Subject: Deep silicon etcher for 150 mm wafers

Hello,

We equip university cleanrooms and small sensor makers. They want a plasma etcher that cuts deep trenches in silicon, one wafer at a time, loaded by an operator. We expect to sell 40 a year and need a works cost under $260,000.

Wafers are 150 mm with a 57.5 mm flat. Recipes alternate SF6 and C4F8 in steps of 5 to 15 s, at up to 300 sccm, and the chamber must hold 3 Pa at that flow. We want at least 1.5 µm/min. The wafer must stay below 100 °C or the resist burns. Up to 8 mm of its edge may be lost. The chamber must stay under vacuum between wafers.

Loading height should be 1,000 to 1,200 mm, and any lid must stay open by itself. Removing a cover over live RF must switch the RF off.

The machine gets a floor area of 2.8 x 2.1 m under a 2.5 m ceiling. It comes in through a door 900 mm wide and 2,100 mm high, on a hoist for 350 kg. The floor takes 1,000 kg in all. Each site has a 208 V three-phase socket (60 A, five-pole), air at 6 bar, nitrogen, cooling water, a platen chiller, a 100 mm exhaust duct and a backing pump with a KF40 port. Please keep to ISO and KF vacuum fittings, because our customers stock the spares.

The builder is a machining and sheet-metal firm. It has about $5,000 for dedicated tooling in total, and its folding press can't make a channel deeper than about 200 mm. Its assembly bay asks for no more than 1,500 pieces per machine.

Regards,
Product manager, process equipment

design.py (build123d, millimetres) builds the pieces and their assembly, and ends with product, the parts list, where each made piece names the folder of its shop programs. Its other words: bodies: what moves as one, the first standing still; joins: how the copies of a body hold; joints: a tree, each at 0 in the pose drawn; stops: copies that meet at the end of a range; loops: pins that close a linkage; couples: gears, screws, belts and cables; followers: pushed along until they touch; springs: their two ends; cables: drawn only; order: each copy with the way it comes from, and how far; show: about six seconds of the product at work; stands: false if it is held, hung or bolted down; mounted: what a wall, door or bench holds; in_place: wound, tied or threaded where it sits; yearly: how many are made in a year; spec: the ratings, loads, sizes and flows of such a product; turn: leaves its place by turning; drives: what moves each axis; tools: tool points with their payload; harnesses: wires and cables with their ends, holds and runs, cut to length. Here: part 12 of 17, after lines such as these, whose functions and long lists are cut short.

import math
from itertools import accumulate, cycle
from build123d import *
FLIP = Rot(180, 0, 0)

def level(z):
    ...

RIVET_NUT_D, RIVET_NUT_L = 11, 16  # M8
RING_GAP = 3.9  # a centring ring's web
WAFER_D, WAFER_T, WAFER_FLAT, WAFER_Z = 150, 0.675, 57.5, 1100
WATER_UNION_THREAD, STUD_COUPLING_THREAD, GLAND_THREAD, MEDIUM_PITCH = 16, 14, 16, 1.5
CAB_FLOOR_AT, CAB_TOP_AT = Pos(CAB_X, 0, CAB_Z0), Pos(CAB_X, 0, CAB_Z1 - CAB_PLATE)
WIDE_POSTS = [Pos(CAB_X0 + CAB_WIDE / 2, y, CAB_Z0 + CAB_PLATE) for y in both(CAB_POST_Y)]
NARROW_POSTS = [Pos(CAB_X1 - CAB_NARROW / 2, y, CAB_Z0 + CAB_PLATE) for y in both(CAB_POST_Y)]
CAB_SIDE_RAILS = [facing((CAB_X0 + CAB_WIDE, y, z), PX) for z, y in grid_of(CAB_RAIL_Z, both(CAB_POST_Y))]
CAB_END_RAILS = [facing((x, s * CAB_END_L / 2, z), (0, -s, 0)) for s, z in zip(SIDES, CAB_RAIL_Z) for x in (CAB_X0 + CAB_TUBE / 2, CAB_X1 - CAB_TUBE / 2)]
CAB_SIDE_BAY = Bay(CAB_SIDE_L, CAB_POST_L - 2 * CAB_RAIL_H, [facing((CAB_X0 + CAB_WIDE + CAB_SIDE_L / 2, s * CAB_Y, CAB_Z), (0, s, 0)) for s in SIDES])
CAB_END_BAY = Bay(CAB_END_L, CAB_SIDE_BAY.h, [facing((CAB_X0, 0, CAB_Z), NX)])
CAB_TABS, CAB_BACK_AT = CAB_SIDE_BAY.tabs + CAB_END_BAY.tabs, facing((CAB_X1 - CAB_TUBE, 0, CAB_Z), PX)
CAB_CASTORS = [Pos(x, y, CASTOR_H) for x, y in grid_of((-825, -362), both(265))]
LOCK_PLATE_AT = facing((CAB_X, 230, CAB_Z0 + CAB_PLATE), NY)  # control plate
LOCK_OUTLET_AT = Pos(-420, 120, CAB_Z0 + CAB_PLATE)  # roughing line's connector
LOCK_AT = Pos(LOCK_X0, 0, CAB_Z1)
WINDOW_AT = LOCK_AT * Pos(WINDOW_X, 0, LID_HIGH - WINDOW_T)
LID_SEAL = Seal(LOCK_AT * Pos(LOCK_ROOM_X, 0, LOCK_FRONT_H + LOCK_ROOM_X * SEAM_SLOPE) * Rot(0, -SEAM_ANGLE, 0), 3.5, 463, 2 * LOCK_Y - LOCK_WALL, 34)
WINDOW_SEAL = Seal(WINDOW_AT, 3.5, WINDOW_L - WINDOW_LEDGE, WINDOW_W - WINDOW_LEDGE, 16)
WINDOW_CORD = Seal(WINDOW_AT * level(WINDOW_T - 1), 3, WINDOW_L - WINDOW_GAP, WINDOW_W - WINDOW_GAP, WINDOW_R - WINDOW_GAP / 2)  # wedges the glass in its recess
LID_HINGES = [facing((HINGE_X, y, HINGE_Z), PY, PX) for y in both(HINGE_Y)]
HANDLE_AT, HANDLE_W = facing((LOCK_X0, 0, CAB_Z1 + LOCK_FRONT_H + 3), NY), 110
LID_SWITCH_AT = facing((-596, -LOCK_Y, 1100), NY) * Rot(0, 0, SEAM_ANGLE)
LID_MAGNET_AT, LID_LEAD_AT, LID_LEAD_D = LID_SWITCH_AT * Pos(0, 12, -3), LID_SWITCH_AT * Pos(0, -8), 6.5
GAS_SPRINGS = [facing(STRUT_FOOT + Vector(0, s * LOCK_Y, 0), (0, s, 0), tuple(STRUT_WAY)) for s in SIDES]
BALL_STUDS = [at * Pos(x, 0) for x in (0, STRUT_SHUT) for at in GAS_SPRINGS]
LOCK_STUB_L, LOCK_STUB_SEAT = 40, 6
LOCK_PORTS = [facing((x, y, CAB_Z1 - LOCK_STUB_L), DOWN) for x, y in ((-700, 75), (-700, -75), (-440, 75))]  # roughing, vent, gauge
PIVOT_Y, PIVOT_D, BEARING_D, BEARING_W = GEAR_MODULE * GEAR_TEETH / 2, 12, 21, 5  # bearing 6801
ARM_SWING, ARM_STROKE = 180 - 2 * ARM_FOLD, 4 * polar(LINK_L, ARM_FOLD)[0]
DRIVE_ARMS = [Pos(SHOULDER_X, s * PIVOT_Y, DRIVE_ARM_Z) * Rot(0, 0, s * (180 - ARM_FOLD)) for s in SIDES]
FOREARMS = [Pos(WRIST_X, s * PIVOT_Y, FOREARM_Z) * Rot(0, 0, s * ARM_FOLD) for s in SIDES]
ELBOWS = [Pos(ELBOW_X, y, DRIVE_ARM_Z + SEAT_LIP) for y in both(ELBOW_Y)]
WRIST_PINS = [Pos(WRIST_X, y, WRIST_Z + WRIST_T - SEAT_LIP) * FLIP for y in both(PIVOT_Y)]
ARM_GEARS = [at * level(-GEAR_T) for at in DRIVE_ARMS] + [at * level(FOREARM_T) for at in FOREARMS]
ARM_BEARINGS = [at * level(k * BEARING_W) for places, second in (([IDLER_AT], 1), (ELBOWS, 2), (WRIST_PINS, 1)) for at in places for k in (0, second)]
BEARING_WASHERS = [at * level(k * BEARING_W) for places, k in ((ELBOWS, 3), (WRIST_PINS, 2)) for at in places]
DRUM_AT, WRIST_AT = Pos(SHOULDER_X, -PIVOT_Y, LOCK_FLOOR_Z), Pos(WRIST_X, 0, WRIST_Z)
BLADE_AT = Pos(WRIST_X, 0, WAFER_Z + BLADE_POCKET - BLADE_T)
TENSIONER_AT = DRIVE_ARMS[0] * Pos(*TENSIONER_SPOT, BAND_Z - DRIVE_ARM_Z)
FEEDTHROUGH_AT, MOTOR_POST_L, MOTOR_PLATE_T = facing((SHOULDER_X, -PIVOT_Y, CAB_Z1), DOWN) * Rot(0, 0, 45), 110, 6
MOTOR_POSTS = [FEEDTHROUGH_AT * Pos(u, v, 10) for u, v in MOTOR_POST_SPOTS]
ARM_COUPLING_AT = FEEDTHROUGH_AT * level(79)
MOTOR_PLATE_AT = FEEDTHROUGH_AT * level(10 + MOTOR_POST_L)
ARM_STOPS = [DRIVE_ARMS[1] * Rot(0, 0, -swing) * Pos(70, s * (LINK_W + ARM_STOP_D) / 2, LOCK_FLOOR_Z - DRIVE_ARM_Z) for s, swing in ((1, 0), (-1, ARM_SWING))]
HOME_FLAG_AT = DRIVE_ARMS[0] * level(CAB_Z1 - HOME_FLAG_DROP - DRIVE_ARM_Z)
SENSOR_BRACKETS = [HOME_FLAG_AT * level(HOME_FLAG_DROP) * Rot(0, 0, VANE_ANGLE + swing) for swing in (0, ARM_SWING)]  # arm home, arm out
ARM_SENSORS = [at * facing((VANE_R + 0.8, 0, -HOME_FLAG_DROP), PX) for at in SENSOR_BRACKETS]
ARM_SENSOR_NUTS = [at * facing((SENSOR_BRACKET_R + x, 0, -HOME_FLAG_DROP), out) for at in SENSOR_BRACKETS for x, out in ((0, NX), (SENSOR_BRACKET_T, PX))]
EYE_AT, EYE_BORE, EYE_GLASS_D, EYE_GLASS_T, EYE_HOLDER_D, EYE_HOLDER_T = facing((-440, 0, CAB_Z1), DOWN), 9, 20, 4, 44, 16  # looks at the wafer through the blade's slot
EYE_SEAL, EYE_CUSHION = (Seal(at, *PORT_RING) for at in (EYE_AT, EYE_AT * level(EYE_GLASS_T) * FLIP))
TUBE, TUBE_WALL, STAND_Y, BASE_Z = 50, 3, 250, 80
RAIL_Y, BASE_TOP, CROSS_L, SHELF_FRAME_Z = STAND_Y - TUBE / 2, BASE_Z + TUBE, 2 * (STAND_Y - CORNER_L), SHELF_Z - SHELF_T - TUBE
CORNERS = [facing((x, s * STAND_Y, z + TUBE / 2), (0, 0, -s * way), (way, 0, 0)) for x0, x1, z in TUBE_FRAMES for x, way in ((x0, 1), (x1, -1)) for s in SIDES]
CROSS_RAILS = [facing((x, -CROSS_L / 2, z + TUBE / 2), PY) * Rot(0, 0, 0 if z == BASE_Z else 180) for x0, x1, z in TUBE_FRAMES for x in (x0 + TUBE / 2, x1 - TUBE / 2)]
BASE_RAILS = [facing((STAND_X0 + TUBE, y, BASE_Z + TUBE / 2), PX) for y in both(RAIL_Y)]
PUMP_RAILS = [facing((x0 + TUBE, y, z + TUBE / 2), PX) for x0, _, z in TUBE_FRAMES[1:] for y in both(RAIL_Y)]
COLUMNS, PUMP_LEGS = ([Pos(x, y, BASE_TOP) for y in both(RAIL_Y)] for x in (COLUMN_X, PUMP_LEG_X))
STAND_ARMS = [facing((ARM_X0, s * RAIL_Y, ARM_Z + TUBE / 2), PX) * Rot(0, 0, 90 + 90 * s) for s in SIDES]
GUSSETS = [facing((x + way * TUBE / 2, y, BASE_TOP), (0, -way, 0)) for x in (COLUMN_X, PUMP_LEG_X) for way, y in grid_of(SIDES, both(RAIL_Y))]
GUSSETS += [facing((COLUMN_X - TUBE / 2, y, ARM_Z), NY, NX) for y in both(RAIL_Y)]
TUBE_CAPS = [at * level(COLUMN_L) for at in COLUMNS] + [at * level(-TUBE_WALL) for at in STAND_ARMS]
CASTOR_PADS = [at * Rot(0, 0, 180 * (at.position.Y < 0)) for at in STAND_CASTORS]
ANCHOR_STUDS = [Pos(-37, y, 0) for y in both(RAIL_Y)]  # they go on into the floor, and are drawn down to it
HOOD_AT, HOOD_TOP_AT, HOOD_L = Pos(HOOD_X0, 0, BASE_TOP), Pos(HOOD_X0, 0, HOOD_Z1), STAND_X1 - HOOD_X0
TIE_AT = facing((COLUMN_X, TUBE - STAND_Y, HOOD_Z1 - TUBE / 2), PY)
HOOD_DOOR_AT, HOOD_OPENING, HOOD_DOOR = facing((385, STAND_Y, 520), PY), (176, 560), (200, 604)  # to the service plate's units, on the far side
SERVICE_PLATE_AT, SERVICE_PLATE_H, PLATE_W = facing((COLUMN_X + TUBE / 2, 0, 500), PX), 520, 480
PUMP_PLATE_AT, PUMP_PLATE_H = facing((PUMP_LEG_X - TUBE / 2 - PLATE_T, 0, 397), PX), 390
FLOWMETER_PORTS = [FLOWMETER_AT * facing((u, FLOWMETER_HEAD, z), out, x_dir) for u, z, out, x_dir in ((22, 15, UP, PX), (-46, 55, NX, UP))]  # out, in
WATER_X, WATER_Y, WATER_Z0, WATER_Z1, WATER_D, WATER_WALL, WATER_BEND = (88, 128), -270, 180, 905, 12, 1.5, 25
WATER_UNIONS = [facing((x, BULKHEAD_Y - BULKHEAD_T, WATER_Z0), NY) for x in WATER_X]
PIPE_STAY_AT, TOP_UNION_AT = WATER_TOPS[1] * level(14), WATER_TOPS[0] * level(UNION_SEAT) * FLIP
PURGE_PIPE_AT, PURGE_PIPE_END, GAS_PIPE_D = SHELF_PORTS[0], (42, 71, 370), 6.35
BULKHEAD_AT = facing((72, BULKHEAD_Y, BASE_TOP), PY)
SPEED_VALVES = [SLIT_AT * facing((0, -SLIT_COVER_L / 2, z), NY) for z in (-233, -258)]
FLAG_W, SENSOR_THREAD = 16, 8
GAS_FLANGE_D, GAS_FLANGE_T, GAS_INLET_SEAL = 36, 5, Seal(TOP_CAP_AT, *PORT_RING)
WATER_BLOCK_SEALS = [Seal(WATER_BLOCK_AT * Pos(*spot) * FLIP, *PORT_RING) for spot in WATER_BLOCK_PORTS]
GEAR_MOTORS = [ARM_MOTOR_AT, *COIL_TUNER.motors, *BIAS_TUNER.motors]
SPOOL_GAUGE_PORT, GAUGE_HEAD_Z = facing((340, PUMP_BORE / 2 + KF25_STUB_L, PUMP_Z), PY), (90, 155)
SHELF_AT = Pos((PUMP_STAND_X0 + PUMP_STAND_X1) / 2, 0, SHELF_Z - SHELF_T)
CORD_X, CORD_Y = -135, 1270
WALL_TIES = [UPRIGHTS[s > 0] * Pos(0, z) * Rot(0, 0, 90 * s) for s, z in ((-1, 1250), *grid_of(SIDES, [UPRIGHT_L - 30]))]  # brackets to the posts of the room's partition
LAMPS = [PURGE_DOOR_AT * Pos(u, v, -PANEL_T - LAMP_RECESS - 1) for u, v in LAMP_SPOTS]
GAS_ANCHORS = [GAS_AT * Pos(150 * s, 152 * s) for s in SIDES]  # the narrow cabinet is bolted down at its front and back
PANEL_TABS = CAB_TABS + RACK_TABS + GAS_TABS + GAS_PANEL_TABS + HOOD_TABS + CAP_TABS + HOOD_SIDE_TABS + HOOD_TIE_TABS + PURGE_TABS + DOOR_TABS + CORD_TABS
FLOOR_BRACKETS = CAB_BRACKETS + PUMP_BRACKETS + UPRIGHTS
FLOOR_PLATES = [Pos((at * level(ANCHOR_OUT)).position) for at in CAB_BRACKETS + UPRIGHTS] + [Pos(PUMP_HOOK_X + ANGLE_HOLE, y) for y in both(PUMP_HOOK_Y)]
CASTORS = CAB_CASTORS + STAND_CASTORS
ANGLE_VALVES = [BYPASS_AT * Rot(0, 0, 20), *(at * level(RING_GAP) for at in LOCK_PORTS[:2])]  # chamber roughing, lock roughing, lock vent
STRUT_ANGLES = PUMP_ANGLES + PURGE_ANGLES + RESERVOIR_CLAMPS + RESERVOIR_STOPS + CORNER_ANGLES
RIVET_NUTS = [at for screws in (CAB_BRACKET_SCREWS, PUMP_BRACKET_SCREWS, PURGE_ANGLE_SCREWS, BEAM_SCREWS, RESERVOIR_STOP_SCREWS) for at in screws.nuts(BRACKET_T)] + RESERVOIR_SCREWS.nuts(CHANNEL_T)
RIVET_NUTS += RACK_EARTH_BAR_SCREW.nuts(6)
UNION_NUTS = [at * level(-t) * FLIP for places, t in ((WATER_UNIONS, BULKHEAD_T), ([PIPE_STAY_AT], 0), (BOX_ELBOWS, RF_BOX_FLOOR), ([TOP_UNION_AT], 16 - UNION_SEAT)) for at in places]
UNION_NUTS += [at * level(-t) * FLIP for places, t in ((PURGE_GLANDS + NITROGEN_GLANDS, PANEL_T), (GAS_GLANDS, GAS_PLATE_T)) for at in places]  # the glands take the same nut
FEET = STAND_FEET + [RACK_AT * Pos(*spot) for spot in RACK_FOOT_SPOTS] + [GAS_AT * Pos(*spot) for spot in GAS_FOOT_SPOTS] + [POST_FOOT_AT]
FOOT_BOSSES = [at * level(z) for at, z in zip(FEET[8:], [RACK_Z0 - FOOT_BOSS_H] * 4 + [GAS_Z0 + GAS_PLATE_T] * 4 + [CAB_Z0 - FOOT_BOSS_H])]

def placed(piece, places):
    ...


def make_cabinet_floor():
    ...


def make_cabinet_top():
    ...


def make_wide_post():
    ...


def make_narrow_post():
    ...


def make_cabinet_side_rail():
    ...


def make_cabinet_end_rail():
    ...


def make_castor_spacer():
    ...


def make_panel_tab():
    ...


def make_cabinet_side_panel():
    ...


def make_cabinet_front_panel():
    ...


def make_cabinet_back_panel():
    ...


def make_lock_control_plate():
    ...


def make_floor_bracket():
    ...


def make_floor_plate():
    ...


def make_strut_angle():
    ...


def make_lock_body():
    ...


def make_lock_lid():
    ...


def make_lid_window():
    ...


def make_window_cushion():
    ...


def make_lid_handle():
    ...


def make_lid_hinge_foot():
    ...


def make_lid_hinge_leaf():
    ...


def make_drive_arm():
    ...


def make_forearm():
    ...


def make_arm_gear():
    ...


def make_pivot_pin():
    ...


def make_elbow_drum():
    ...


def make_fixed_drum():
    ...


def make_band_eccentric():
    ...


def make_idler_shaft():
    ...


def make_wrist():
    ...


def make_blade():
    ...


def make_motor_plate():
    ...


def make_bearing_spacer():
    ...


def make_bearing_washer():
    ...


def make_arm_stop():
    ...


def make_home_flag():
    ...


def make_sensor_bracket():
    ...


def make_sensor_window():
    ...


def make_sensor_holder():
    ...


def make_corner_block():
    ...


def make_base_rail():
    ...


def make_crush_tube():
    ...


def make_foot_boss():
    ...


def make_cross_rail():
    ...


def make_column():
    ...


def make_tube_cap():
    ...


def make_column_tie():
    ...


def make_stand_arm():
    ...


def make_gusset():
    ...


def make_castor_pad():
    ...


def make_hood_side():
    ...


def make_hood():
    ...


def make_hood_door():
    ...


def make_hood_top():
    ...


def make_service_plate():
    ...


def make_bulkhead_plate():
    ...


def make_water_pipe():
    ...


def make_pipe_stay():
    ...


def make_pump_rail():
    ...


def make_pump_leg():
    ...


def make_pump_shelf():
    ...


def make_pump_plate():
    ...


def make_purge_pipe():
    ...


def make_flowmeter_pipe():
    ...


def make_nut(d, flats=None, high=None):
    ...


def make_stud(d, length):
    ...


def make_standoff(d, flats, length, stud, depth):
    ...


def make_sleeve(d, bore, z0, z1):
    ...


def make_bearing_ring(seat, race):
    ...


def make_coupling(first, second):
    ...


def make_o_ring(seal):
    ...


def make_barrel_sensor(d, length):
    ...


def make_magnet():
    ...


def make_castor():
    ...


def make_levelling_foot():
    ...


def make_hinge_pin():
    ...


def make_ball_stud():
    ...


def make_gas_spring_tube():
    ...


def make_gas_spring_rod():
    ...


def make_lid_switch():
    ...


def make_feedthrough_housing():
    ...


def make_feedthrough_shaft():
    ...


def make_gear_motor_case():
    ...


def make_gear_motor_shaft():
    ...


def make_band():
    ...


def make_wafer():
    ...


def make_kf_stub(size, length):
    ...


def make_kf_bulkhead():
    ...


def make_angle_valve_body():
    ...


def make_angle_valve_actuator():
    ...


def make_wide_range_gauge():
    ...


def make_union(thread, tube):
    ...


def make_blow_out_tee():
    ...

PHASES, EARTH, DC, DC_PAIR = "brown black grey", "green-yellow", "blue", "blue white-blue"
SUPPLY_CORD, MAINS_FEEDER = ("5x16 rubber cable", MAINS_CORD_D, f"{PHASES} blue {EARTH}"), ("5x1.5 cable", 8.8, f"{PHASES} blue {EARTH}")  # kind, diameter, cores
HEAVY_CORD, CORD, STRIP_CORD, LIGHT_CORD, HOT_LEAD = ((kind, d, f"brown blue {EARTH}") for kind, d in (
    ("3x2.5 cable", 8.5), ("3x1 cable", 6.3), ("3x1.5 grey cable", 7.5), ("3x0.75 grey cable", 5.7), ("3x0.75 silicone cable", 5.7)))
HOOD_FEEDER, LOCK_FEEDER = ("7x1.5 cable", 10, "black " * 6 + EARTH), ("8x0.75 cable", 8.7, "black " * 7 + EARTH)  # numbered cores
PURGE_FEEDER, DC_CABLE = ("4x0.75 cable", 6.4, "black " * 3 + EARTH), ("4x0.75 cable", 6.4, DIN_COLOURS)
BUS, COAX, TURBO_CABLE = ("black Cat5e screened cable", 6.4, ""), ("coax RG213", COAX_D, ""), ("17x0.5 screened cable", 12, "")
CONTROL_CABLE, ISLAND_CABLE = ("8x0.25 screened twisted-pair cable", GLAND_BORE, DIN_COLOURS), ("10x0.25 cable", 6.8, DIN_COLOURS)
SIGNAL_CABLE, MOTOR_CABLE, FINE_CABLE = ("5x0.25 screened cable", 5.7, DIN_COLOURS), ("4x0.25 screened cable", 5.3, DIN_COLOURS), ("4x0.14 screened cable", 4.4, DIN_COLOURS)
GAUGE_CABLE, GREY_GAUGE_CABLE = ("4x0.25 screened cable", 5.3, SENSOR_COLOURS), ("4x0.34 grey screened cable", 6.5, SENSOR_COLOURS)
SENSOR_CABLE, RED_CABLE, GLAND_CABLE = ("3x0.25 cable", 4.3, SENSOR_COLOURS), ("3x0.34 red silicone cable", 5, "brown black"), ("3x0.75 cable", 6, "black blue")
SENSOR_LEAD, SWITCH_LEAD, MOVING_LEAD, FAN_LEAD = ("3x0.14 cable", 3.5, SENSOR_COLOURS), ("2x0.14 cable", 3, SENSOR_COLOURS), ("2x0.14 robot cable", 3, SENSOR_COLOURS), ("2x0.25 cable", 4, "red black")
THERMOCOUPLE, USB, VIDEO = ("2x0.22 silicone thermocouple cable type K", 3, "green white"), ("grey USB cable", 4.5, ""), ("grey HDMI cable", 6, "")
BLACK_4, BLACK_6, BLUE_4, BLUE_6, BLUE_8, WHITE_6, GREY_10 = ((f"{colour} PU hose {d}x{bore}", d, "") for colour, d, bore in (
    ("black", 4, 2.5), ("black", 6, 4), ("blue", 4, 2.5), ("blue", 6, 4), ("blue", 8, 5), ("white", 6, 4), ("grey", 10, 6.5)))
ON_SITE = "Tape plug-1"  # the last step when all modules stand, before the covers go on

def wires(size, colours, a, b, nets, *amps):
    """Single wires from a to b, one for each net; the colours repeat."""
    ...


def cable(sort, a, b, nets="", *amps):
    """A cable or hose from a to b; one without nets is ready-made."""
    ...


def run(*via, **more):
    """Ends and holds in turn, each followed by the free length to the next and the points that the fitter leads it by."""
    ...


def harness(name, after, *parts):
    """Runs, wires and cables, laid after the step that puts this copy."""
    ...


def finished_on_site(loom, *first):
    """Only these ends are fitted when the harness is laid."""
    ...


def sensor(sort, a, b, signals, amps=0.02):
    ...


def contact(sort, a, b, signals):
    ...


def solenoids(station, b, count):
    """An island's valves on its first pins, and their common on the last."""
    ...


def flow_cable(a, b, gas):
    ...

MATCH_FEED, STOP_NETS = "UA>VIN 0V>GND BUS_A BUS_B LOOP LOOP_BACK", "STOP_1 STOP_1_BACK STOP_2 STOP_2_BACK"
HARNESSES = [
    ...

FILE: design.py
    # ---- Laid on site
    harness("Supply cord", ON_SITE, cable(SUPPLY_CORD, "wall plug", "cord end", "L1 L2 L3 N PE", 21, 21, 21, 0.5),
            wires("16 mm2", f"{PHASES} blue", "cord end", "Q0 1 3 5 N", "L1 L2 L3 N", 21, 21, 21, 0.5), wires("16 mm2", EARTH, "cord end:5", "rack bar 5", "PE"),
            run("wall plug", 1060, (600, 1270, 25), "cord tab"), run("cord tab", 306, (50, CORD_Y, 51), (21, CORD_Y, 37), (-37, CORD_Y, 18), (-86, CORD_Y, 31), (-122, CORD_Y, 67), "mains gland"),
            run("mains gland", 204, "cord 1", 350, "cord 2", 350, "cord 3", 350, "cord 4", 140, "cord 5", 50, "cord end"),
            run("cord end", 333, (-210, 1270, 1705), "supply cores", 275, (-414, 1254, 1780), (-555, 1245, 1750), "Q0 1 3 5 N", cover="sleeve"),
            run("cord end", 845, (-120, 1265, 1660), (-110, 1215, 1675), (-100, 1180, 1605), (-95, 1170, 1520), (-100, 1130, 1495), (-120, 1085, 1595), (-140, 1095, 1720), (-275, 1145, 1778),
                (-320, 1154, 1780), "rack bar 5")),
    harness("Power umbilical", ON_SITE, cable(MAINS_FEEDER, "X5 1F 2F 3F 3T 2E", "X8 1T 2T 1F 2F 1E", "L1 L2 L3 N PE", 2.9, 2.9, 0.5, 0.5), cable(TURBO_CABLE, "turbo pump", "pump", "", 4),
            wires("16 mm2", EARTH, "rack bar 4", "strut bar 1", "PE"), wires("6 mm2", "green", "stand stud", "strut bar 2", "PE"),
            run("rack bar 4", 510, (-403, 1183, 1781), (-370, 1225, 1775), (-130, 1255, 1735), (-23, 1289, 1630), "power 1", 401, "power 2", 300, "power 3", 320, "power 4", 260, "power 5"),
            run("X5 1F 2F 3F 3T 2E", 64, "tray 4", 480, (-135, 1200, 1345), (-55, 1255, 1280), "power 2"), run("turbo pump", 355, (-70, 1165, 720), "power 4"),
            run("power 5", 387, (-15, 1255, 240), (-13, 1194, 124), "mains floor 1"), run("mains floor 1", 804, "mains floor 2", cover="sleeve"),
            run("mains floor 2", 490, (250, 205, 45), (285, 130, 120), (284, 70, 318), "hood mains 1", 110, "hood mains 2", 122, "X8 1T 2T 1F 2F 1E"),
            run("power 5", 410, (-27, 1288, 269), (-22, 1236, 136), (15, 1170, 45), "pump floor 1"), run("pump floor 1", 720, "pump floor 2", cover="sleeve"),
            run("pump floor 2", 470, (635, 355, 100), (675, 290, 195), "pump leg 1", 260, "pump leg 2", 805, (790, 300, 760), (930, 260, 885), (1030, 125, 980), (1020, 40, 1015), "pump"),
            run("power 5", 394, (-30, 1255, 245), (-8, 1185, 124), "bond floor 1"), run("bond floor 1", 1254, "bond floor 2", cover="sleeve"),
            run("bond floor 2", 460, (390, -275, 65), (447, -271, 173), (469, -271, 300), "bonds 1", 400, "bonds 2", 400, "bonds 3", 120, (482, -272, 1170), (545, -264, 1221), "strut bar 1"),
            run("stand stud", 635, (280, -180, 240), (315, -190, 90), (327, -199, 76), (380, -252, 77), (453, -275, 198), (478, -272, 286), "bonds 1"),
            run("bonds 3", 181, (498, -276, 1178), (530, -300, 1227), (545, -292, 1280), "strut bar 2")),
    harness("Bonds", ON_SITE, wires("6 mm2", "green", "strut bar 3", "pump stud", "PE"), wires("6 mm2", "green", "strut bar 5", "gas stud", "PE"),
            wires("6 mm2", EARTH, "braid", "braid stud", "PE"),
            run("strut bar 3", 705, (547, -238, 1323), (570, -220, 1290), (595, -255, 1230), (605, -280, 1115), (680, -270, 910), (750, -230, 840), "pump bond", 650, (867, -150, 794),
                (895, -125, 725), (865, -110, 610), (745, -145, 385), (670, -174, 278), "pump stud"),
            run("strut bar 5", 63, (545, -235, 1432), (529, -224, 1446), "gas bond 1", 445, "gas bond 2", 415, (528, 262, 1446), (610, 599, 1443), "gas stud"),
            run("braid", 0, (-5, -90, 1500), (10, -125, 1520), "conduit end", cover="grey conduit 6", dressed=True), run("conduit end", 55, (47, -245, 1434), "braid stud")),
    harness("Control umbilical", ON_SITE,
            cable(HOOD_FEEDER, "X7 7F 7T 5T 6T 5F 6F 6E", "X2 1T 2T 3T 4T 1F 2F 2E", "US 0V UA 0V LOOP LOOP_BACK PE", 3.1, 3.1, 4.2, 4.2, 0.05, 0.05), cable(BUS, "PLC hood", "hood in"),
            cable(LOCK_FEEDER, "X7 4F 4T 3T 1T 2T 1F 2F 3E", "X3 1T 2T 3T 1F 2F 3F 4F 2E", f"US 0V UA {STOP_NETS} PE", 0.6, 2.4, 1.8), cable(BUS, "PLC lock", "lock in"),
            cable(CONTROL_CABLE, "pressure valve", "throttle", "GATE_A_1 GATE_A_2 GATE_B_1 GATE_B_2 GATE_OPEN GATE_SHUT GATE_COMMON", *[1] * 4),
            run("X7 7F 7T 5T 6T 5F 6F 6E", 64, "tray 9", 400, (-210, 940, 1345), (-93, 895, 1252), "control 1"),
            run("control 1", 240, "control 2", 240, "control 3", 210, "control 4", 210, "control 5", cover="ties"),
            run("X7 4F 4T 3T 1T 2T 1F 2F 3E", 64, "tray 10", 376, (-165, 915, 1295), "control 1"), run("PLC hood", 420, (-260, 1095, 1315), (-150, 995, 1295), (-95, 930, 1255), "control 1"),
            run("PLC lock", 381, (-255, 1055, 1310), (-135, 950, 1275), "control 1"), run("pressure valve", 369, (-160, 990, 845), (-100, 925, 780), "control 3"),
            run("control 5", 345, (-89, 912, 122), (-90, 870, 50), "hood floor 1", cover="braid"), run("hood floor 1", 666, "hood floor 2", cover="sleeve"),
            run("hood floor 2", 465, (235, 70, 85), (288, 22, 238), (283, 24, 350), "feeder 1", 110, "feeder 2", cover="braid"),
            run("feeder 2", 122, "X2 1T 2T 3T 4T 1F 2F 2E"), run("feeder 2", 112, "hood in"),
            run("control 5", 369, (-94, 896, 270), (-97, 928, 129), (-105, 885, 55), "lock floor 1", cover="braid"), run("lock floor 1", 757, "lock floor 2", cover="sleeve"),
            run("lock floor 2", 405, (95, -35, 60), (25, -135, 125), "base 1", 680, (-210, -175, 165), (-335, -60, 215), (-475, 145, 260), (-501, 218, 327), "lock feeder", cover="braid"),
            run("lock feeder", 72, "X3 1T 2T 3T 1F 2F 3F 4F 2E"), run("lock feeder", 215, (-525, 190, 385), (-565, 165, 365), (-610, 180, 350), "lock in"),
            run("hood floor 2", 550, (195, 115, 13), (265, 60, 55), (360, 20, 155), "throttle")),
    harness("Cover loop", "Controller-1", wires("0.75 mm2", "orange", "X7 5f 6f", "PLC covers", "LOOP LOOP_BACK", 0.05, 0.05),
            run("X7 5f 6f", 0, (-557, 999, 1400), (-558, 1017, 1401), (-554, 1040, 1401), (-472, 1107, 1381), "tray 6", 0, (-378, 1113, 1373), (-345, 1141, 1347), "PLC covers", dressed=True)),
    harness("Bias coax", ON_SITE, cable(COAX, "bias RF", "bias jack", "", 2.5), cable(COAX, "LF RF", "LF jack", "", 2.5),
            run("LF RF", 312, (-60, 960, 580), (-21, 893, 470), "rf 1", 150, "rf 2", 855, (-24, 904, 121), (-20, 815, 55), (-15, 665, 75), "LF jack"),
            run("bias RF", 331, (-65, 985, 440), (-30, 920, 365), "rf 2", 1080, (-24, 890, 265), (-34, 910, 124), (-30, 860, 60), (-20, 755, 30), (5, 485, 115), (15, 325, 270), "bias jack")),
    harness("Operator", ON_SITE, cable(LIGHT_CORD, "computer monitor", "monitor mains", "", 0.2), cable(VIDEO, "computer video", "monitor video"),
            cable(LIGHT_CORD, "computer printer", "printer mains", "", 0.2), cable(USB, "computer print", "printer print"), cable(USB, "computer keys", "keyboard", "", 0.1),
            run("computer monitor", 465, (-775, 1015, 970), (-765, 865, 1105), "post 1"), run("post 1", 320, "post 2", cover="ties"),
            run("post 2", 323, (-750, 795, 1770), "post 3", 160, (-736, 793, 1925), (-793, 820, 1958), "printer mains"),
            run("computer printer", 425, (-785, 930, 1010), (-750, 850, 1135), (-735, 810, 1225), "post 1"), run("post 3", 172, (-756, 796, 1959), (-799, 804, 1983), "printer print"),
            run("computer video", 364, (-755, 1005, 1070), (-770, 945, 1105), (-750, 835, 1195), "post 1"),
            run("computer print", 322, (-740, 965, 1075), (-750, 905, 1115), (-735, 820, 1215), "post 1"),
            run("computer keys", 405, (-760, 915, 1075), (-790, 855, 1115), (-779, 757, 1180), (-765, 690, 1165), "keyboard"),
            run("post 2", 950, (-721, 785, 1656), (-692, 785, 1683), (-670, 784, 1685), (-645, 782, 1674), (-570, 770, 1490), (-420, 750, 1265), (-395, 660, 1175), (-440, 585, 1165), "monitor mains"),
            run("post 2", 935, (-729, 793, 1640), (-721, 786, 1671), (-695, 784, 1691), (-655, 775, 1680), (-615, 770, 1600), (-580, 770, 1490), (-425, 745, 1265), (-410, 665, 1175),
                (-460, 610, 1165), "monitor video")),

    harness("Top loom", ON_SITE, contact(RED_CABLE, "thermostat:1 4", "hood A", "LID_HOT"), cable(GAUGE_CABLE, "lid probe:1 3 4 2", "hood A:3", "PT100_A PT100_B PT100_B_SENSE PT100_A_SENSE"),
            sensor(SENSOR_CABLE, "vacuum switch 1", "hood A:7", "CHAMBER_VACUUM"), contact(SENSOR_LEAD, "valve switch 1", "hood A:10", "ROUGH_OPEN ROUGH_SHUT"),
            sensor(GAUGE_CABLE, "manometer:4 9 1 8", "hood A:13", "PROCESS_P PROCESS_P_COMMON", 0.5),
            run("thermostat", 675, (-131, -182, 1441), (-95, -240, 1380), (5, -255, 1215), (120, -280, 1105), "lid ties 1"),
            run("lid ties 1", 83, "lid ties 2", cover="ties"), run("lid ties 2", 293, (385, -230, 985), (391, -180, 841), "near 1", 162, (383, -174, 782), "hood A"),
            run("lid probe", 655, (-108, -195, 1441), (-92, -234, 1413), (25, -255, 1225), (145, -285, 1100), "lid ties 1", cover="grey braid"),
            run("vacuum switch 1", 685, (60, -255, 1215), (165, -235, 1170), (220, -217, 1166), (315, -200, 1130), (355, -200, 1070), (380, -177, 845), "near 1"),
            run("valve switch 1", 815, (235, -235, 1515), (260, -200, 1500), (280, -175, 1395), (305, -185, 1165), (345, -185, 1045), (382, -176, 848), "near 1"),
            run("manometer", 550, (305, -420, 1000), (340, -405, 970), (380, -320, 875), (410, -295, 840), (449, -273, 840), (455, -220, 885), (400, -177, 845), "near 1")),
    harness("Source cable", ON_SITE, cable(CONTROL_CABLE, "hood B", "source cable", MATCH_FEED, 1.5, 1.5), sensor(GAUGE_CABLE, "spool gauge:1 3 4 2", "hood B:9", "SPOOL_P SPOOL_P_COMMON", 0.09),
            run("source cable", 224, (432, -182, 849), "near 3"), run("near 3", 246, (428, -171, 784), (400, -130, 745), (355, -65, 740), "hood B"),
            run("spool gauge", 319, (355, 365, 950), (375, 250, 885), (367, 179, 838), "far 2", 272, (364, 170, 784), (355, 105, 740), (340, 25, 740), "hood B")),
    harness("Lower loom", ON_SITE, *(contact(SWITCH_LEAD, f"reed {k + 1}", f"hood F:{2 * k + 1}", net) for k, net in enumerate(("PLATEN_UP_1", "PLATEN_UP_2", "PLATEN_DOWN"))),
            contact(MOVING_LEAD, "pins down", "hood F:7", "PINS_DOWN"), contact(MOVING_LEAD, "pins up", "hood F:9", "PINS_UP"),
            sensor(GREY_GAUGE_CABLE, "chamber gauge:1 3 4 2", "hood F:11", "CHAMBER_P CHAMBER_P_COMMON", 0.09), cable(COAX, "coil RF", "source jack", "", 4.5),
            cable(CONTROL_CABLE, "hood D", "bias cable", f"{MATCH_FEED} RELAY RELAY_BACK", 1.5, 1.5), cable(FINE_CABLE, "cover 11", "hood D:9", "LOOP LOOP_BACK US RF_DOOR", 0.05, 0.05, 0.01),
            run("pins down", 24, "pin cap", 480, (11, 15, 255), (40, 30, 165), (115, 35, 110), (215, 40, 140), "pin leads", 140, (264, 23, 281), (279, 11, 311), "lower 2"),
            run("pins up", 56, "pin cap"),
            run("base 3", 288, (250, -110, 135), "lower 1", 139, (263, -11, 283), (283, -12, 315), "lower 2", 80, "lower 3", cover="ties"), run("lower 3", 136, (280, -12, 497), "hood F"),
            run("lower 3", 173, (312, -15, 528), "hood D"),
            run("reed 1", 27, "lift 1", 445, (-50, -30, 352), (20, -125, 180), "base 3"),
            run("reed 2", 27, "lift 2", 392, (53, -30, 352), (80, -135, 170), "base 3"),
            run("reed 3", 510, (-51, 31, 325), (-20, 65, 225), (65, 80, 165), (195, 40, 165), "lower 1"),
            run("cover 11", 187, (-17, -64, 859), (-41, -62, 859), (-99, -88, 848), (-127, -111, 810), "RF door 1", 70, "RF door 2", 760, (-98, -112, 631), (-65, -125, 330), (-5, -155, 195),
                (95, -185, 120), "base 3"),
            run("bias cable", 245, (220, 55, 215), (240, 20, 210), "lower 1"),
            run("chamber gauge", 890, (300, -240, 1125), (215, -266, 994), (200, -265, 820), "gauge ties 1"),
            run("gauge ties 1", 120, "gauge ties 2", cover="white ties"), run("gauge ties 2", 430, (125, -290, 100), (100, -255, 60), (109, -198, 76), "base 3"),
            run("source jack", 815, (415, -280, 1090), (395, -270, 965), (365, -265, 845), (235, -275, 605), (190, -275, 525), "gauge ties 1"),
            run("gauge ties 2", 450, (185, -275, 250), (260, -280, 90), (295, -220, 35), "coax floor 2"),
            run("coil RF", 475, (-25, 1045, 260), (-16, 971, 135), (-30, 885, 45), "coax floor 1"), run("coax floor 1", 974, "coax floor 2", cover="sleeve")),
    harness("Heaters", ON_SITE, *(cable(HOT_LEAD, f"heater {k}", f"X8 {k + 4}F {k + 4}T {k + 4}E", "HEATERS L2 PE", 0.72, 0.72) for k in range(1, 5)),
            *(cable(THERMOCOUPLE, f"heater {k}:4", f"hood heat:{2 * k - 1}", f"TC{k}_PLUS TC{k}_MINUS") for k in range(1, 5)),
            run("heater 1", 112, (-155, -121, 819), "heaters 1", 141, "heaters 2", 142, (-142, 134, 795), "heaters 3"),
            run("heaters 3", 160, "heaters 4", 203, (143, 140, 782), "heaters 6", 311, "heaters 7", 260, (264, 97, 303), (280, 91, 300), (305, 80, 330), "heaters 8", 100, "heaters 9", cover="ties"),
            run("heaters 9", 197, (284, 82, 548), (315, 24, 559), (314, -25, 555), "hood heat"),
            run("heater 2", 125, (-109, 144, 805), "heaters 3"), run("heater 3", 131, (156, -115, 818), "heaters 5", 245, (225, 75, 765), "heaters 6"),
            run("heater 4", 203, (250, 130, 740), "heaters 6"),
            run("heaters 9", 82, "X8 5F 5T 5E"), run("heaters 9", 83, (287, 92, 563), "X8 6F 6T 6E"), run("heaters 9", 83, (282, 93, 568), "X8 7F 7T 7E"),
            run("heaters 9", 84, (284, 98, 565), "X8 8F 8T 8E")),
    harness("Hood loom", ON_SITE, solenoids("hood", "hood E", 8), flow_cable("helium", "hood C", "HE"), sensor(SENSOR_CABLE, "water flow:1 3 4", "hood C:6", "WATER_FLOW", 0.05),
            sensor(SENSOR_CABLE, "vacuum switch 2", "hood C:9", "FORELINE_VACUUM"), contact(SENSOR_CABLE, "backing switch:1 4", "hood C:12", "BACKING_SHUT"),
            run("hood island", 147, (325, -206, 480), (320, -207, 508), (278, -174, 539), "island lead", 74, (277, -142, 544), "hood E"),
            run("helium", 435, (395, 180, 505), (365, 135, 555), (335, -75, 565), "hood C"), run("water flow", 341, (395, 145, 555), (395, 75, 560), (355, -60, 565), "hood C"),
            run("backing switch", 560, (735, -170, 670), (659, -168, 594), (640, -150, 455), "pump side 1", 680, (656, -140, 201), (580, -132, 74), (468, -138, 70), (355, -170, 165),
                (283, -192, 326), "pump side 2", 274, (305, -195, 445), (323, -181, 494), "hood C"),
            run("vacuum switch 2", 282, (590, -235, 420), (605, -230, 380), (657, -144, 249), "pump side 1")),
    harness("Socket strip", ON_SITE, cable(STRIP_CORD, "socket strip", "X8 3F 3T 3E", "L3 N PE", 0.5, 0.5),
            run("socket strip", 283, (489, 217, 1494), (475, 273, 1402), "strip cord", 590, (474, 273, 1352), (410, 179, 843), "far 3", 359, (409, 173, 786), (380, 110, 595), (335, 85, 565),
                "X8 3F 3T 3E")),
    harness("Lock loom", ON_SITE, solenoids("lock", "lock E", 2), contact(SENSOR_LEAD, "slit reeds", "lock F", "SLIT_OPEN SLIT_SHUT"),
            run("lock island", 136, (-720, 184, 328), (-729, 197, 354), "lock E"),
            run("slit reeds", 377, (-269, -153, 912), (-271, -161, 883), (-269, -157, 838), (-255, -137, 766), (-330, -67, 628), "slit lead 1", 389, (-335, -5, 574), (-375, 115, 515),
                (-436, 226, 428), "slit lead 2", 180, (-442, 226, 395), (-501, 213, 359), "slit lead 3", 104, (-645, 220, 368), "lock F")),
    harness("Purge link", ON_SITE, cable(PURGE_FEEDER, "X2 7F 7T 8F 8E", "X4 1T 2T 3T 2E", "US 0V UA PE", 1.3, 2, 0.7), cable(BUS, "hood out", "purge in"),
            run("X2 7F 7T 8F 8E", 156, "link 1", 100, "link 2", 780, (315, 15, 255), (345, -75, 140), (350, -195, 60), (396, -265, 70), (453, -271, 109), (498, -271, 172), "link 3", 400, "link 4",
                400, "link 5"),
            run("hood out", 140, "link 1"),
            run("link 5", 465, (590, -245, 1265), "gland 1", 386, (645, -105, 1595), (630, -30, 1675), (562, 58, 1758), "link 6", 139, "X4 1T 2T 3T 2E"),
            run("link 5", 485, (535, -280, 1170), (610, -220, 1265), (645, -130, 1380), "gland 7", 324, (645, -75, 1645), (562, -9, 1740), "link 7", 125, "purge in")),
    harness("Gas link", ON_SITE, cable(DC_CABLE, "X4 5F 5T 6F 6T", "gas power", "US 0V UA 0V", 0.7, 0.7, 0.35, 0.35), cable(BUS, "purge out", "gas in"),
            run("X4 5F 5T 6F 6T", 153, "gas link 1", 295, (562, 111, 1740), (615, 140, 1640), "gland 6", 415, (625, 205, 1380), (497, 326, 1237), "gas link 2", 430, "gas link 3", 430, "gas link 4"),
            run("purge out", 95, "gas bus 1", 339, (561, 26, 1780), (626, 80, 1652), "gland 8", 460, (640, 135, 1395), (595, 240, 1320), (498, 325, 1220), "gas link 2"),
            run("gas link 4", 398, (510, 365, 155), (555, 440, 70), (560, 475, 35), "link floor 1"), run("link floor 1", 470, "link floor 2", cover="sleeve"),
            run("link floor 2", 455, (580, 1060, 30), (705, 1085, 80), (815, 1065, 130), "gland 11", 264, (845, 935, 200), (835, 950, 245), (831, 964, 297), "gas 1", 256, (833, 956, 461),
                (804, 951, 556), (775, 951, 559), "gas power"),
            run("link floor 2", 396, (580, 1045, 24), (690, 1075, 80), (775, 1055, 130), "gland 14", 167, (803, 939, 164), "gas bus 2"), run("gas bus 2", 139, (758, 945, 337), "gas in")),
    harness("Purge loom", "Door hinge pin-1", solenoids("purge", "purge C", 1), sensor(SENSOR_CABLE, "nitrogen flow:1 3 4", "purge C:3", "NITROGEN_FLOW", 0.05),
            run("purge C", 156, "purge 3", 234, (564, -76, 1760), (655, -95, 1665), (665, -115, 1630), "nitrogen flow"), run("purge 3", 192, (584, -71, 1715), (611, -69, 1636), "purge island")),
    harness("Heating tape", ON_SITE, contact(GLAND_CABLE, "tape:4", "purge E", "TAPE_WARM"), cable(HOT_LEAD, "tape plug", "tape", "L3 N PE", 0.5, 0.5),
            run("purge E", 156, (563, -76, 1809), (562, -59, 1781), "purge 1", 290, (562, -54, 1740), (620, -60, 1640), "gland 2", 780, (645, -155, 1235), (660, -195, 1085), (700, -230, 920),
                (750, -230, 835), "shelf", 410, (872, -173, 795), (890, -150, 745), "tape"),
            run("tape plug", 312, (420, -75, 1515), (440, -210, 1450), (477, -275, 1402), "tape cord", 705, (497, -275, 1365), (531, -274, 1225), (680, -225, 930), (755, -225, 850), "shelf")),
    harness("Water valve", ON_SITE, cable(GLAND_CABLE, "water valve:4 3", "purge F", "WATER_VALVE 0V", 0.33, 0.33),
            run("purge F", 116, "purge 2", 318, (561, -30, 1762), (640, -10, 1650), "gland 3", 1450, (640, 10, 1355), (635, 15, 1280), (635, 85, 1190), (635, 135, 1255), (630, 60, 1295),
                (630, 35, 1270), (625, 80, 1195), (625, 125, 1225), (625, 120, 1275), (620, 55, 1290), (635, 40, 1195), (735, 115, 1125), (775, 150, 1045), (760, 175, 960), (730, 190, 885),
                "water valve")),
    harness("Lamps", "@purge door", wires("AWG26 flex", "red red " + "white " * len(LAMPS) + "black black", "purge lamps", "lamps", " ".join(["+24V"] * 2 + [f"OUT{k + 1}" for k in range(len(LAMPS))] + ["GND"] * 2),
                                          0.12, 0.12, *[0.008] * len(LAMPS), 0.01, 0.01), wires("2.5 mm2 flex", EARTH, "X4 1E", "door stud", "PE"),  # it crosses along the hinge, and twists
            run("purge lamps", 103, (695, -138, 1903), "hinge 1", 346, (696, -140, 1856), (670, -100, 1720), "hinge 2", 187, (709, -132, 1559), (710, -51, 1577), (710, -25, 1626), "door", 144,
                (691, 15, 1722), "lamps", cover="spiral"),
            run("X4 1E", 323, (590, 70, 1870), (650, -40, 1910), (692, -133, 1903), "hinge 1"), run("hinge 2", 99, (715, -121, 1557), (728, -78, 1597), "door stud")),
    harness("Lift air", ON_SITE, *(cable(BLACK_6, a, b) for a, b in (("hood 6A", "lift 2b"), ("hood 6B", "lift 2d"), ("lift 2a", "lift 1b"), ("lift 2c", "lift 1d"))),
            run("hood 6A", 450, (279, -73, 312), (264, -61, 291), (195, 20, 275), (95, 75, 320), "lift 2b"), run("lift 2a", 132, (1, 69, 338), "lift 1b"),
            run("hood 6B", 400, (276, -78, 307), (235, -60, 310), (215, -50, 350), "lift air", 293, (259, -35, 528), (145, 70, 585), (100, 70, 600), "lift 2d"),
            run("lift 2c", 130, (0, 68, 612), "lift 1d")),
    harness("Pin air", ON_SITE, cable(BLACK_4, "hood 4A", "pin throttle 1"), cable(BLACK_4, "hood 4B", "pin throttle 2"),  # they hang in a U, and rise with the platen
            run("hood 4A", 178, (278, -112, 311), (264, -112, 278), "pin air", 465, (215, -90, 150), (115, -50, 120), (25, -30, 180), "pin throttle 1"),
            run("hood 4B", 178, (278, -118, 313), (264, -116, 279), "pin air", 520, (260, -112, 242), (210, -100, 160), (115, -75, 140), (25, -65, 205), (-1, -41, 316), "pin throttle 2")),
    finished_on_site(harness("Slit air", "Cable bush-2", cable(BLACK_4, "hood 5A", "speed 1 in"), cable(BLACK_4, "hood 5B", "speed 2 in"),
            run("hood 5A", 540, (278, -100, 311), (263, -103, 280), (155, -125, 180), (5, -160, 130), "base 2", 445, (-136, -182, 141), (-265, -195, 270), "slit air 1", 209, "slit air 2", 334,
                (-254, -136, 775), (-270, -126, 863), (-270, -134, 893), (-261, -158, 888), "speed 1 in"),
            run("hood 5B", 535, (277, -95, 310), (225, -110, 245), (160, -125, 185), (40, -150, 135), "base 2"),
            run("slit air 2", 230, (-305, -150, 680), (-251, -140, 769), "speed 2 in")), "speed 1 in", "speed 2 in"),
    harness("Valve air", ON_SITE, cable(BLACK_4, "hood 1A", "angle valve 1"), cable(BLUE_4, "hood 2A", "backing valve"), cable(WHITE_6, "hood 3A", "blow-out"),
            cable(BLUE_4, "hood 7A", "gas valve 11"), cable(BLUE_4, "hood 8A", "gas valve 9"), cable(BLUE_4, "hood 8B", "gas valve 10"),
            run("hood 1A", 321, (340, -180, 395), (360, -195, 450), (276, -195, 604), "roughing air", 214, (276, -195, 634), (362, -172, 788), "near 2", 785, (367, -178, 845), (340, -190, 1050),
                (295, -190, 1180), (279, -170, 1398), (278, -171, 1418), (260, -205, 1485), (240, -245, 1470), "angle valve 1"),
            run("hood 2A", 695, (365, -125, 210), (469, -114, 77), (581, -112, 77), (659, -112, 203), "backing air", 545, (659, -112, 257), (635, -125, 465), (659, -141, 594), (735, -130, 650),
                "backing valve"),
            run("hood 3A", 455, (277, -125, 309), (155, -130, 265), (30, -210, 227), "blow-out"),
            run("hood 7A", 495, (320, -35, 375), (365, 25, 380), (366, 135, 441), (307, 189, 546), "spool air", 217, (330, 190, 725), (384, 174, 788), "far 1", 535, (387, 177, 846), (405, 160, 1020),
                (425, 95, 1140), (368, 50, 1191), (340, 50, 1190), "gas valve 11"),
            run("hood 8B", 465, (315, 5, 370), (350, 101, 406), (350, 136, 442), (322, 182, 530), (307, 189, 559), "spool air"),
            run("far 1", 370, (383, 177, 843), (370, 180, 1050), (330, 175, 1090), "gas valve 10"), run("hood 8A", 232, (335, 0, 380), (375, 50, 380), (380, 90, 385), "gas valve 9")),
    harness("Air supply", ON_SITE, cable(GREY_10, "coupling 7", "reservoir in"), *(cable(BLUE_6, f"reservoir {k}", f"regulator {k} in") for k in (1, 2)), cable(BLUE_8, "regulator 1 out", "hood P1"),
            cable(WHITE_6, "hood P3", "lock P2"), cable(BLUE_6, "regulator 2 out", "gas P2"), cable(BLUE_6, "coupling 6", "purge P2"), cable(BLUE_6, "purge 1A", "purge valve"),
            run("coupling 7", 1695, (820, 560, 95), (755, 570, 340), (685, 560, 1170), (680, 555, 1340), (690, 590, 1445), "reservoir in"),
            run("reservoir 1", 630, (805, 545, 1740), (845, 520, 1825), (920, 600, 1900), (934, 693, 1856), "regulator 1 in"),
            run("reservoir 2", 615, (810, 530, 1915), (880, 545, 2020), (935, 650, 2030), (925, 710, 1970), "regulator 2 in"),
            run("regulator 1 out", 145, (846, 755, 1612), "reservoir post", 182, (814, 756, 1568), (736, 758, 1506), "beam", 1640, (627, 759, 1485), (566, 766, 1442), (515, 770, 1180),
                (540, 760, 400), (545, 740, 165), (530, 695, 55), "air floor 1"),
            run("air floor 1", 347, "air floor 2", cover="sleeve"), run("air floor 2", 575, (380, 235, 60), (378, 196, 76), (365, 110, 185), (320, 55, 380), "hood P1"),
            run("hood P3", 374, (315, 0, 490), (340, -10, 505), (355, -85, 530), (315, -155, 590), "lock air 1", 525, (274, -173, 765), (240, -185, 787), (218, -196, 787), (160, -270, 690),
                (129, -282, 552), "lock air 2", 500, (-20, -285, 365), (-150, -290, 315), (-298, -279, 304), "lock air 3", 510, (-365, -75, 300), (-450, 65, 295), (-495, 180, 295), "lock P2"),
            run("regulator 2 out", 1865, (885, 810, 1725), (880, 900, 1570), (843, 1005, 1441), (820, 1055, 1315), (800, 1065, 1080), (770, 1060, 585), (760, 1070, 400), (755, 1080, 240),
                (750, 1055, 175), "gland 12", 364, (760, 900, 195), (790, 895, 290), (825, 920, 340), "gas P2"),
            run("coupling 6", 1605, (895, 510, 50), (865, 480, 155), (790, 320, 770), (670, 120, 1260), "gland 4", 206, (621, 128, 1578), (594, 133, 1601), "purge P2"),
            run("purge 1A", 237, (600, 20, 1540), (635, 95, 1545), "gland 5", 311, (690, 120, 1320), "purge valve")),
    harness("Nitrogen supply", ON_SITE, cable(WHITE_6, "coupling 1", "regulator 3 in"), cable(WHITE_6, "regulator 3 out", "flow switch in"),
            run("coupling 1", 660, (780, 340, 45), (610, 320, 140), (502, 312, 362), "nitrogen 1", 500, "nitrogen 2", 383, (541, 305, 1079), (541, 305, 1123), "nitrogen 3", 625, (500, 308, 1290),
                (535, 260, 1360), (585, 168, 1388), (595, -95, 1390), (586, -143, 1419), "gland 9", 405, (579, -183, 1752), (580, -181, 1776), (585, -145, 1815), "regulator 3 in"),
            run("regulator 3 out", 88, "flow switch in")),
    finished_on_site(harness("Pump nitrogen", "Gas union-8", cable(WHITE_6, "flow switch out", "shelf union"),
            run("flow switch out", 74, "gland 10", 590, (586, -100, 1419), (595, -60, 1400), (590, 170, 1390), (545, 250, 1345), (501, 288, 1264), "nitrogen 4", 620, (531, 275, 1122),
                (635, 210, 935), (704, 64, 836), (712, 35, 832), "shelf union")), "shelf union"),
    harness("Vent lines", ON_SITE, cable(WHITE_6, "flowmeter 1", "lock vent"), cable(WHITE_6, "flowmeter 2", "chamber vent"),
            run("flowmeter 1", 50, "vent 1", 655, (650, 125, 130), (581, 116, 73), (425, 145, 45), (257, 252, 76), "base 4", 226, "base 5", 350, (-140, 259, 136), (-280, 240, 220), "vent 3", 346,
                (-335, 199, 415), "vent 4", 257, (-355, 30, 720), "vent 5", 250, (-353, -67, 828), (-410, -90, 890), "lock vent"),
            run("flowmeter 2", 50, "vent 1", 615, (655, 145, 130), (581, 136, 72), (469, 138, 71), (350, 165, 150), (278, 180, 266), "vent 2", 550, (278, 180, 316), (380, 195, 570), (430, 173, 786),
                "far 4", 445, (425, 178, 845), (405, 215, 990), (385, 230, 1080), (350, 205, 1140), (312, 155, 1138), "chamber vent")),
]


if __name__ == "__main__":
    assembly = Compound(children=[
        CAB_FLOOR_AT * make_cabinet_floor(),  # Cabinet floor-1
        CAB_TOP_AT * make_cabinet_top(),  # Cabinet top-1
        *placed(make_wide_post(), WIDE_POSTS),  # Wide post
        *placed(make_narrow_post(), NARROW_POSTS),  # Narrow post
        *placed(make_cabinet_side_rail(), CAB_SIDE_RAILS),  # Cabinet side rail
        *placed(make_cabinet_end_rail(), CAB_END_RAILS),  # Cabinet end rail
        *placed(make_castor_spacer(), CAB_CASTORS),  # Castor spacer
        *placed(make_panel_tab(), PANEL_TABS),  # Panel tab
        *placed(make_cabinet_side_panel(), CAB_SIDE_BAY.places),  # Cabinet side panel
        CAB_END_BAY.places[0] * make_cabinet_front_panel(),  # Cabinet front panel-1
        CAB_BACK_AT * make_cabinet_back_panel(),  # Cabinet back panel-1
        LOCK_PLATE_AT * make_lock_control_plate(),  # Lock control plate-1
        *placed(make_floor_bracket(), FLOOR_BRACKETS + [at * Pos(0, -100) for at in WALL_TIES]),  # Floor bracket
        *placed(make_floor_plate(), FLOOR_PLATES),  # Floor plate
        *placed(make_strut_angle(), STRUT_ANGLES),  # Strut angle
        *placed(make_sleeve(RIVET_NUT_D, 8, 0, RIVET_NUT_L), RIVET_NUTS),  # Rivet nut
        *placed(make_castor(), CASTORS),  # Castor
        *placed(make_levelling_foot(), FEET),  # Levelling foot
        LOCK_AT * make_lock_body(),  # Lock body-1
        LOCK_AT * make_lock_lid(),  # Lock lid-1
        WINDOW_AT * make_lid_window(),  # Lid window-1
        WINDOW_AT * make_window_cushion(),  # Window cushion-1
        HANDLE_AT * make_lid_handle(),  # Lid handle-1
        *placed(make_lid_hinge_foot(), LID_HINGES),  # Lid hinge foot
        *placed(make_lid_hinge_leaf(), LID_HINGES),  # Lid hinge leaf
        *placed(make_hinge_pin(), LID_HINGES),  # Hinge pin
        *placed(make_ball_stud(), BALL_STUDS),  # Ball stud
        *placed(make_gas_spring_tube(), GAS_SPRINGS),  # Gas spring tube
        *placed(make_gas_spring_rod(), GAS_SPRINGS),  # Gas spring rod
        LID_SWITCH_AT * make_lid_switch(),  # Lid switch-1
        LID_SEAL.middle * make_o_ring(LID_SEAL),  # Lid seal-1
        WINDOW_SEAL.middle * make_o_ring(WINDOW_SEAL),  # Window seal-1
        WINDOW_CORD.middle * make_o_ring(WINDOW_CORD),  # Window cord-1
        LID_MAGNET_AT * make_magnet(),  # Lid magnet-1
        *placed(make_kf_stub(25, LOCK_STUB_L + LOCK_STUB_SEAT), LOCK_PORTS),  # Lock port
        *placed(make_wide_range_gauge(), [at * level(RING_GAP) for at in (LOCK_PORTS[2] * Rot(0, 0, 180), SPOOL_GAUGE_PORT)]),  # Wide-range gauge
        LOCK_OUTLET_AT * make_kf_bulkhead(),  # Roughing outlet-1
        *placed(make_angle_valve_body(), ANGLE_VALVES),  # Angle valve body
        *placed(make_angle_valve_actuator(), ANGLE_VALVES),  # Angle valve actuator
        *placed(make_drive_arm(), DRIVE_ARMS),  # Drive arm
        *placed(make_forearm(), FOREARMS),  # Forearm
        *placed(make_arm_gear(), ARM_GEARS),  # Arm gear
        *placed(make_pivot_pin(), (*WRIST_PINS, ELBOWS[1])),  # Pivot pin
        ELBOWS[0] * make_elbow_drum(),  # Elbow drum-1
        DRUM_AT * make_fixed_drum(),  # Fixed drum-1
        DRIVE_ARMS[1] * make_idler_shaft(),  # Idler shaft-1
        WRIST_AT * make_wrist(),  # Wrist-1
        BLADE_AT * make_blade(),  # Blade-1
        MOTOR_PLATE_AT * make_motor_plate(),  # Motor plate-1
        *placed(make_bearing_spacer(), [at * level(BEARING_W) for at in ELBOWS]),  # Bearing spacer
        *placed(make_bearing_washer(), BEARING_WASHERS),  # Bearing washer
        *placed(make_arm_stop(), ARM_STOPS),  # Arm stop
        HOME_FLAG_AT * make_home_flag(),  # Home flag-1
        *placed(make_sensor_bracket(), SENSOR_BRACKETS),  # Sensor bracket
        *placed(make_barrel_sensor(SENSOR_THREAD, 50), ARM_SENSORS),  # Position sensor

        *placed(make_nut(SENSOR_THREAD, 13, 4), ARM_SENSOR_NUTS),  # Sensor nut
        EYE_AT * make_sensor_window(),  # Sensor window-1
        EYE_AT * make_sensor_holder(),  # Sensor holder-1
        *placed(make_o_ring(EYE_SEAL), [seal.middle for seal in (EYE_SEAL, EYE_CUSHION, *WATER_BLOCK_SEALS, GAS_INLET_SEAL)]),  # Port seal
        EYE_AT * level(6) * make_barrel_sensor(12, 60),  # Wafer sensor-1
        *placed(make_nut(12, 15, 3), [EYE_AT * level(EYE_HOLDER_T), *SPEED_VALVES]),  # Panel nut M12x1
        *placed(make_bearing_ring(PIVOT_D, 14.9), [*ARM_BEARINGS, TENSIONER_AT]),  # Bearing inner ring
        *placed(make_bearing_ring(BEARING_D, 15), [*ARM_BEARINGS, TENSIONER_AT]),  # Bearing outer ring
        DRIVE_ARMS[0] * make_band(),  # Band-1
        TENSIONER_AT * make_band_eccentric(),  # Band eccentric-1
        FEEDTHROUGH_AT * make_feedthrough_housing(),  # Feedthrough housing-1
        DRIVE_ARMS[0] * make_feedthrough_shaft(),  # Feedthrough shaft-1
        *placed(make_standoff(6, 10, MOTOR_POST_L, 20, 12), MOTOR_POSTS),  # Motor post
        ARM_COUPLING_AT * make_coupling(PIVOT_D, 8),  # Arm coupling-1
        *placed(make_gear_motor_case(), GEAR_MOTORS),  # Gear motor case
        *placed(make_gear_motor_shaft(), GEAR_MOTORS),  # Gear motor shaft
        Pos(-ARM_STROKE, 0, WAFER_Z) * make_wafer(),  # Wafer-1
        *placed(make_corner_block(), CORNERS),  # Corner block
        *placed(make_base_rail(), BASE_RAILS),  # Base rail
        *placed(make_crush_tube(), [at * level(BASE_Z) for at in ANCHOR_STUDS]),  # Crush tube
        *placed(make_foot_boss(), FOOT_BOSSES),  # Foot boss
        *placed(make_cross_rail(), CROSS_RAILS),  # Cross rail
        *placed(make_column(), COLUMNS),  # Column
        *placed(make_tube_cap(), TUBE_CAPS),  # Tube cap
        TIE_AT * make_column_tie(),  # Column tie-1
        *placed(make_stand_arm(), STAND_ARMS),  # Stand arm
        *placed(make_gusset(), GUSSETS),  # Gusset
        *placed(make_castor_pad(), CASTOR_PADS),  # Castor pad
        HOOD_AT * make_hood(),  # Hood-1
        HOOD_AT * make_hood_side(),  # Hood side-1
        HOOD_TOP_AT * make_hood_top(),  # Hood top-1
        HOOD_DOOR_AT * make_hood_door(),  # Hood door-1
        SERVICE_PLATE_AT * make_service_plate(),  # Service plate-1
        BULKHEAD_AT * make_bulkhead_plate(),  # Bulkhead plate-1
        *placed(make_water_pipe(), WATER_UNIONS),  # Water pipe
        PIPE_STAY_AT * make_pipe_stay(),  # Pipe stay-1
        *placed(make_pump_rail(), PUMP_RAILS),  # Pump rail
        *placed(make_pump_leg(), PUMP_LEGS),  # Pump leg
        SHELF_AT * make_pump_shelf(),  # Pump shelf-1
        PUMP_PLATE_AT * make_pump_plate(),  # Pump plate-1
        PURGE_PIPE_AT * make_purge_pipe(),  # Purge pipe-1
        *placed(make_flowmeter_pipe(), FLOWMETER_PORTS),  # Flowmeter pipe
        *placed(make_stud(12, BASE_TOP + 25), [spot * FLIP for spot in ANCHOR_STUDS + GAS_ANCHORS]),  # Anchor stud
        WATER_UNIONS[0] * make_blow_out_tee(),  # Blow-out tee-1
        *placed(make_union(WATER_UNION_THREAD, WATER_D), [WATER_UNIONS[1], TOP_UNION_AT]),  # Water union
        *placed(make_nut(16, 21, 5), UNION_NUTS),  # Union nut
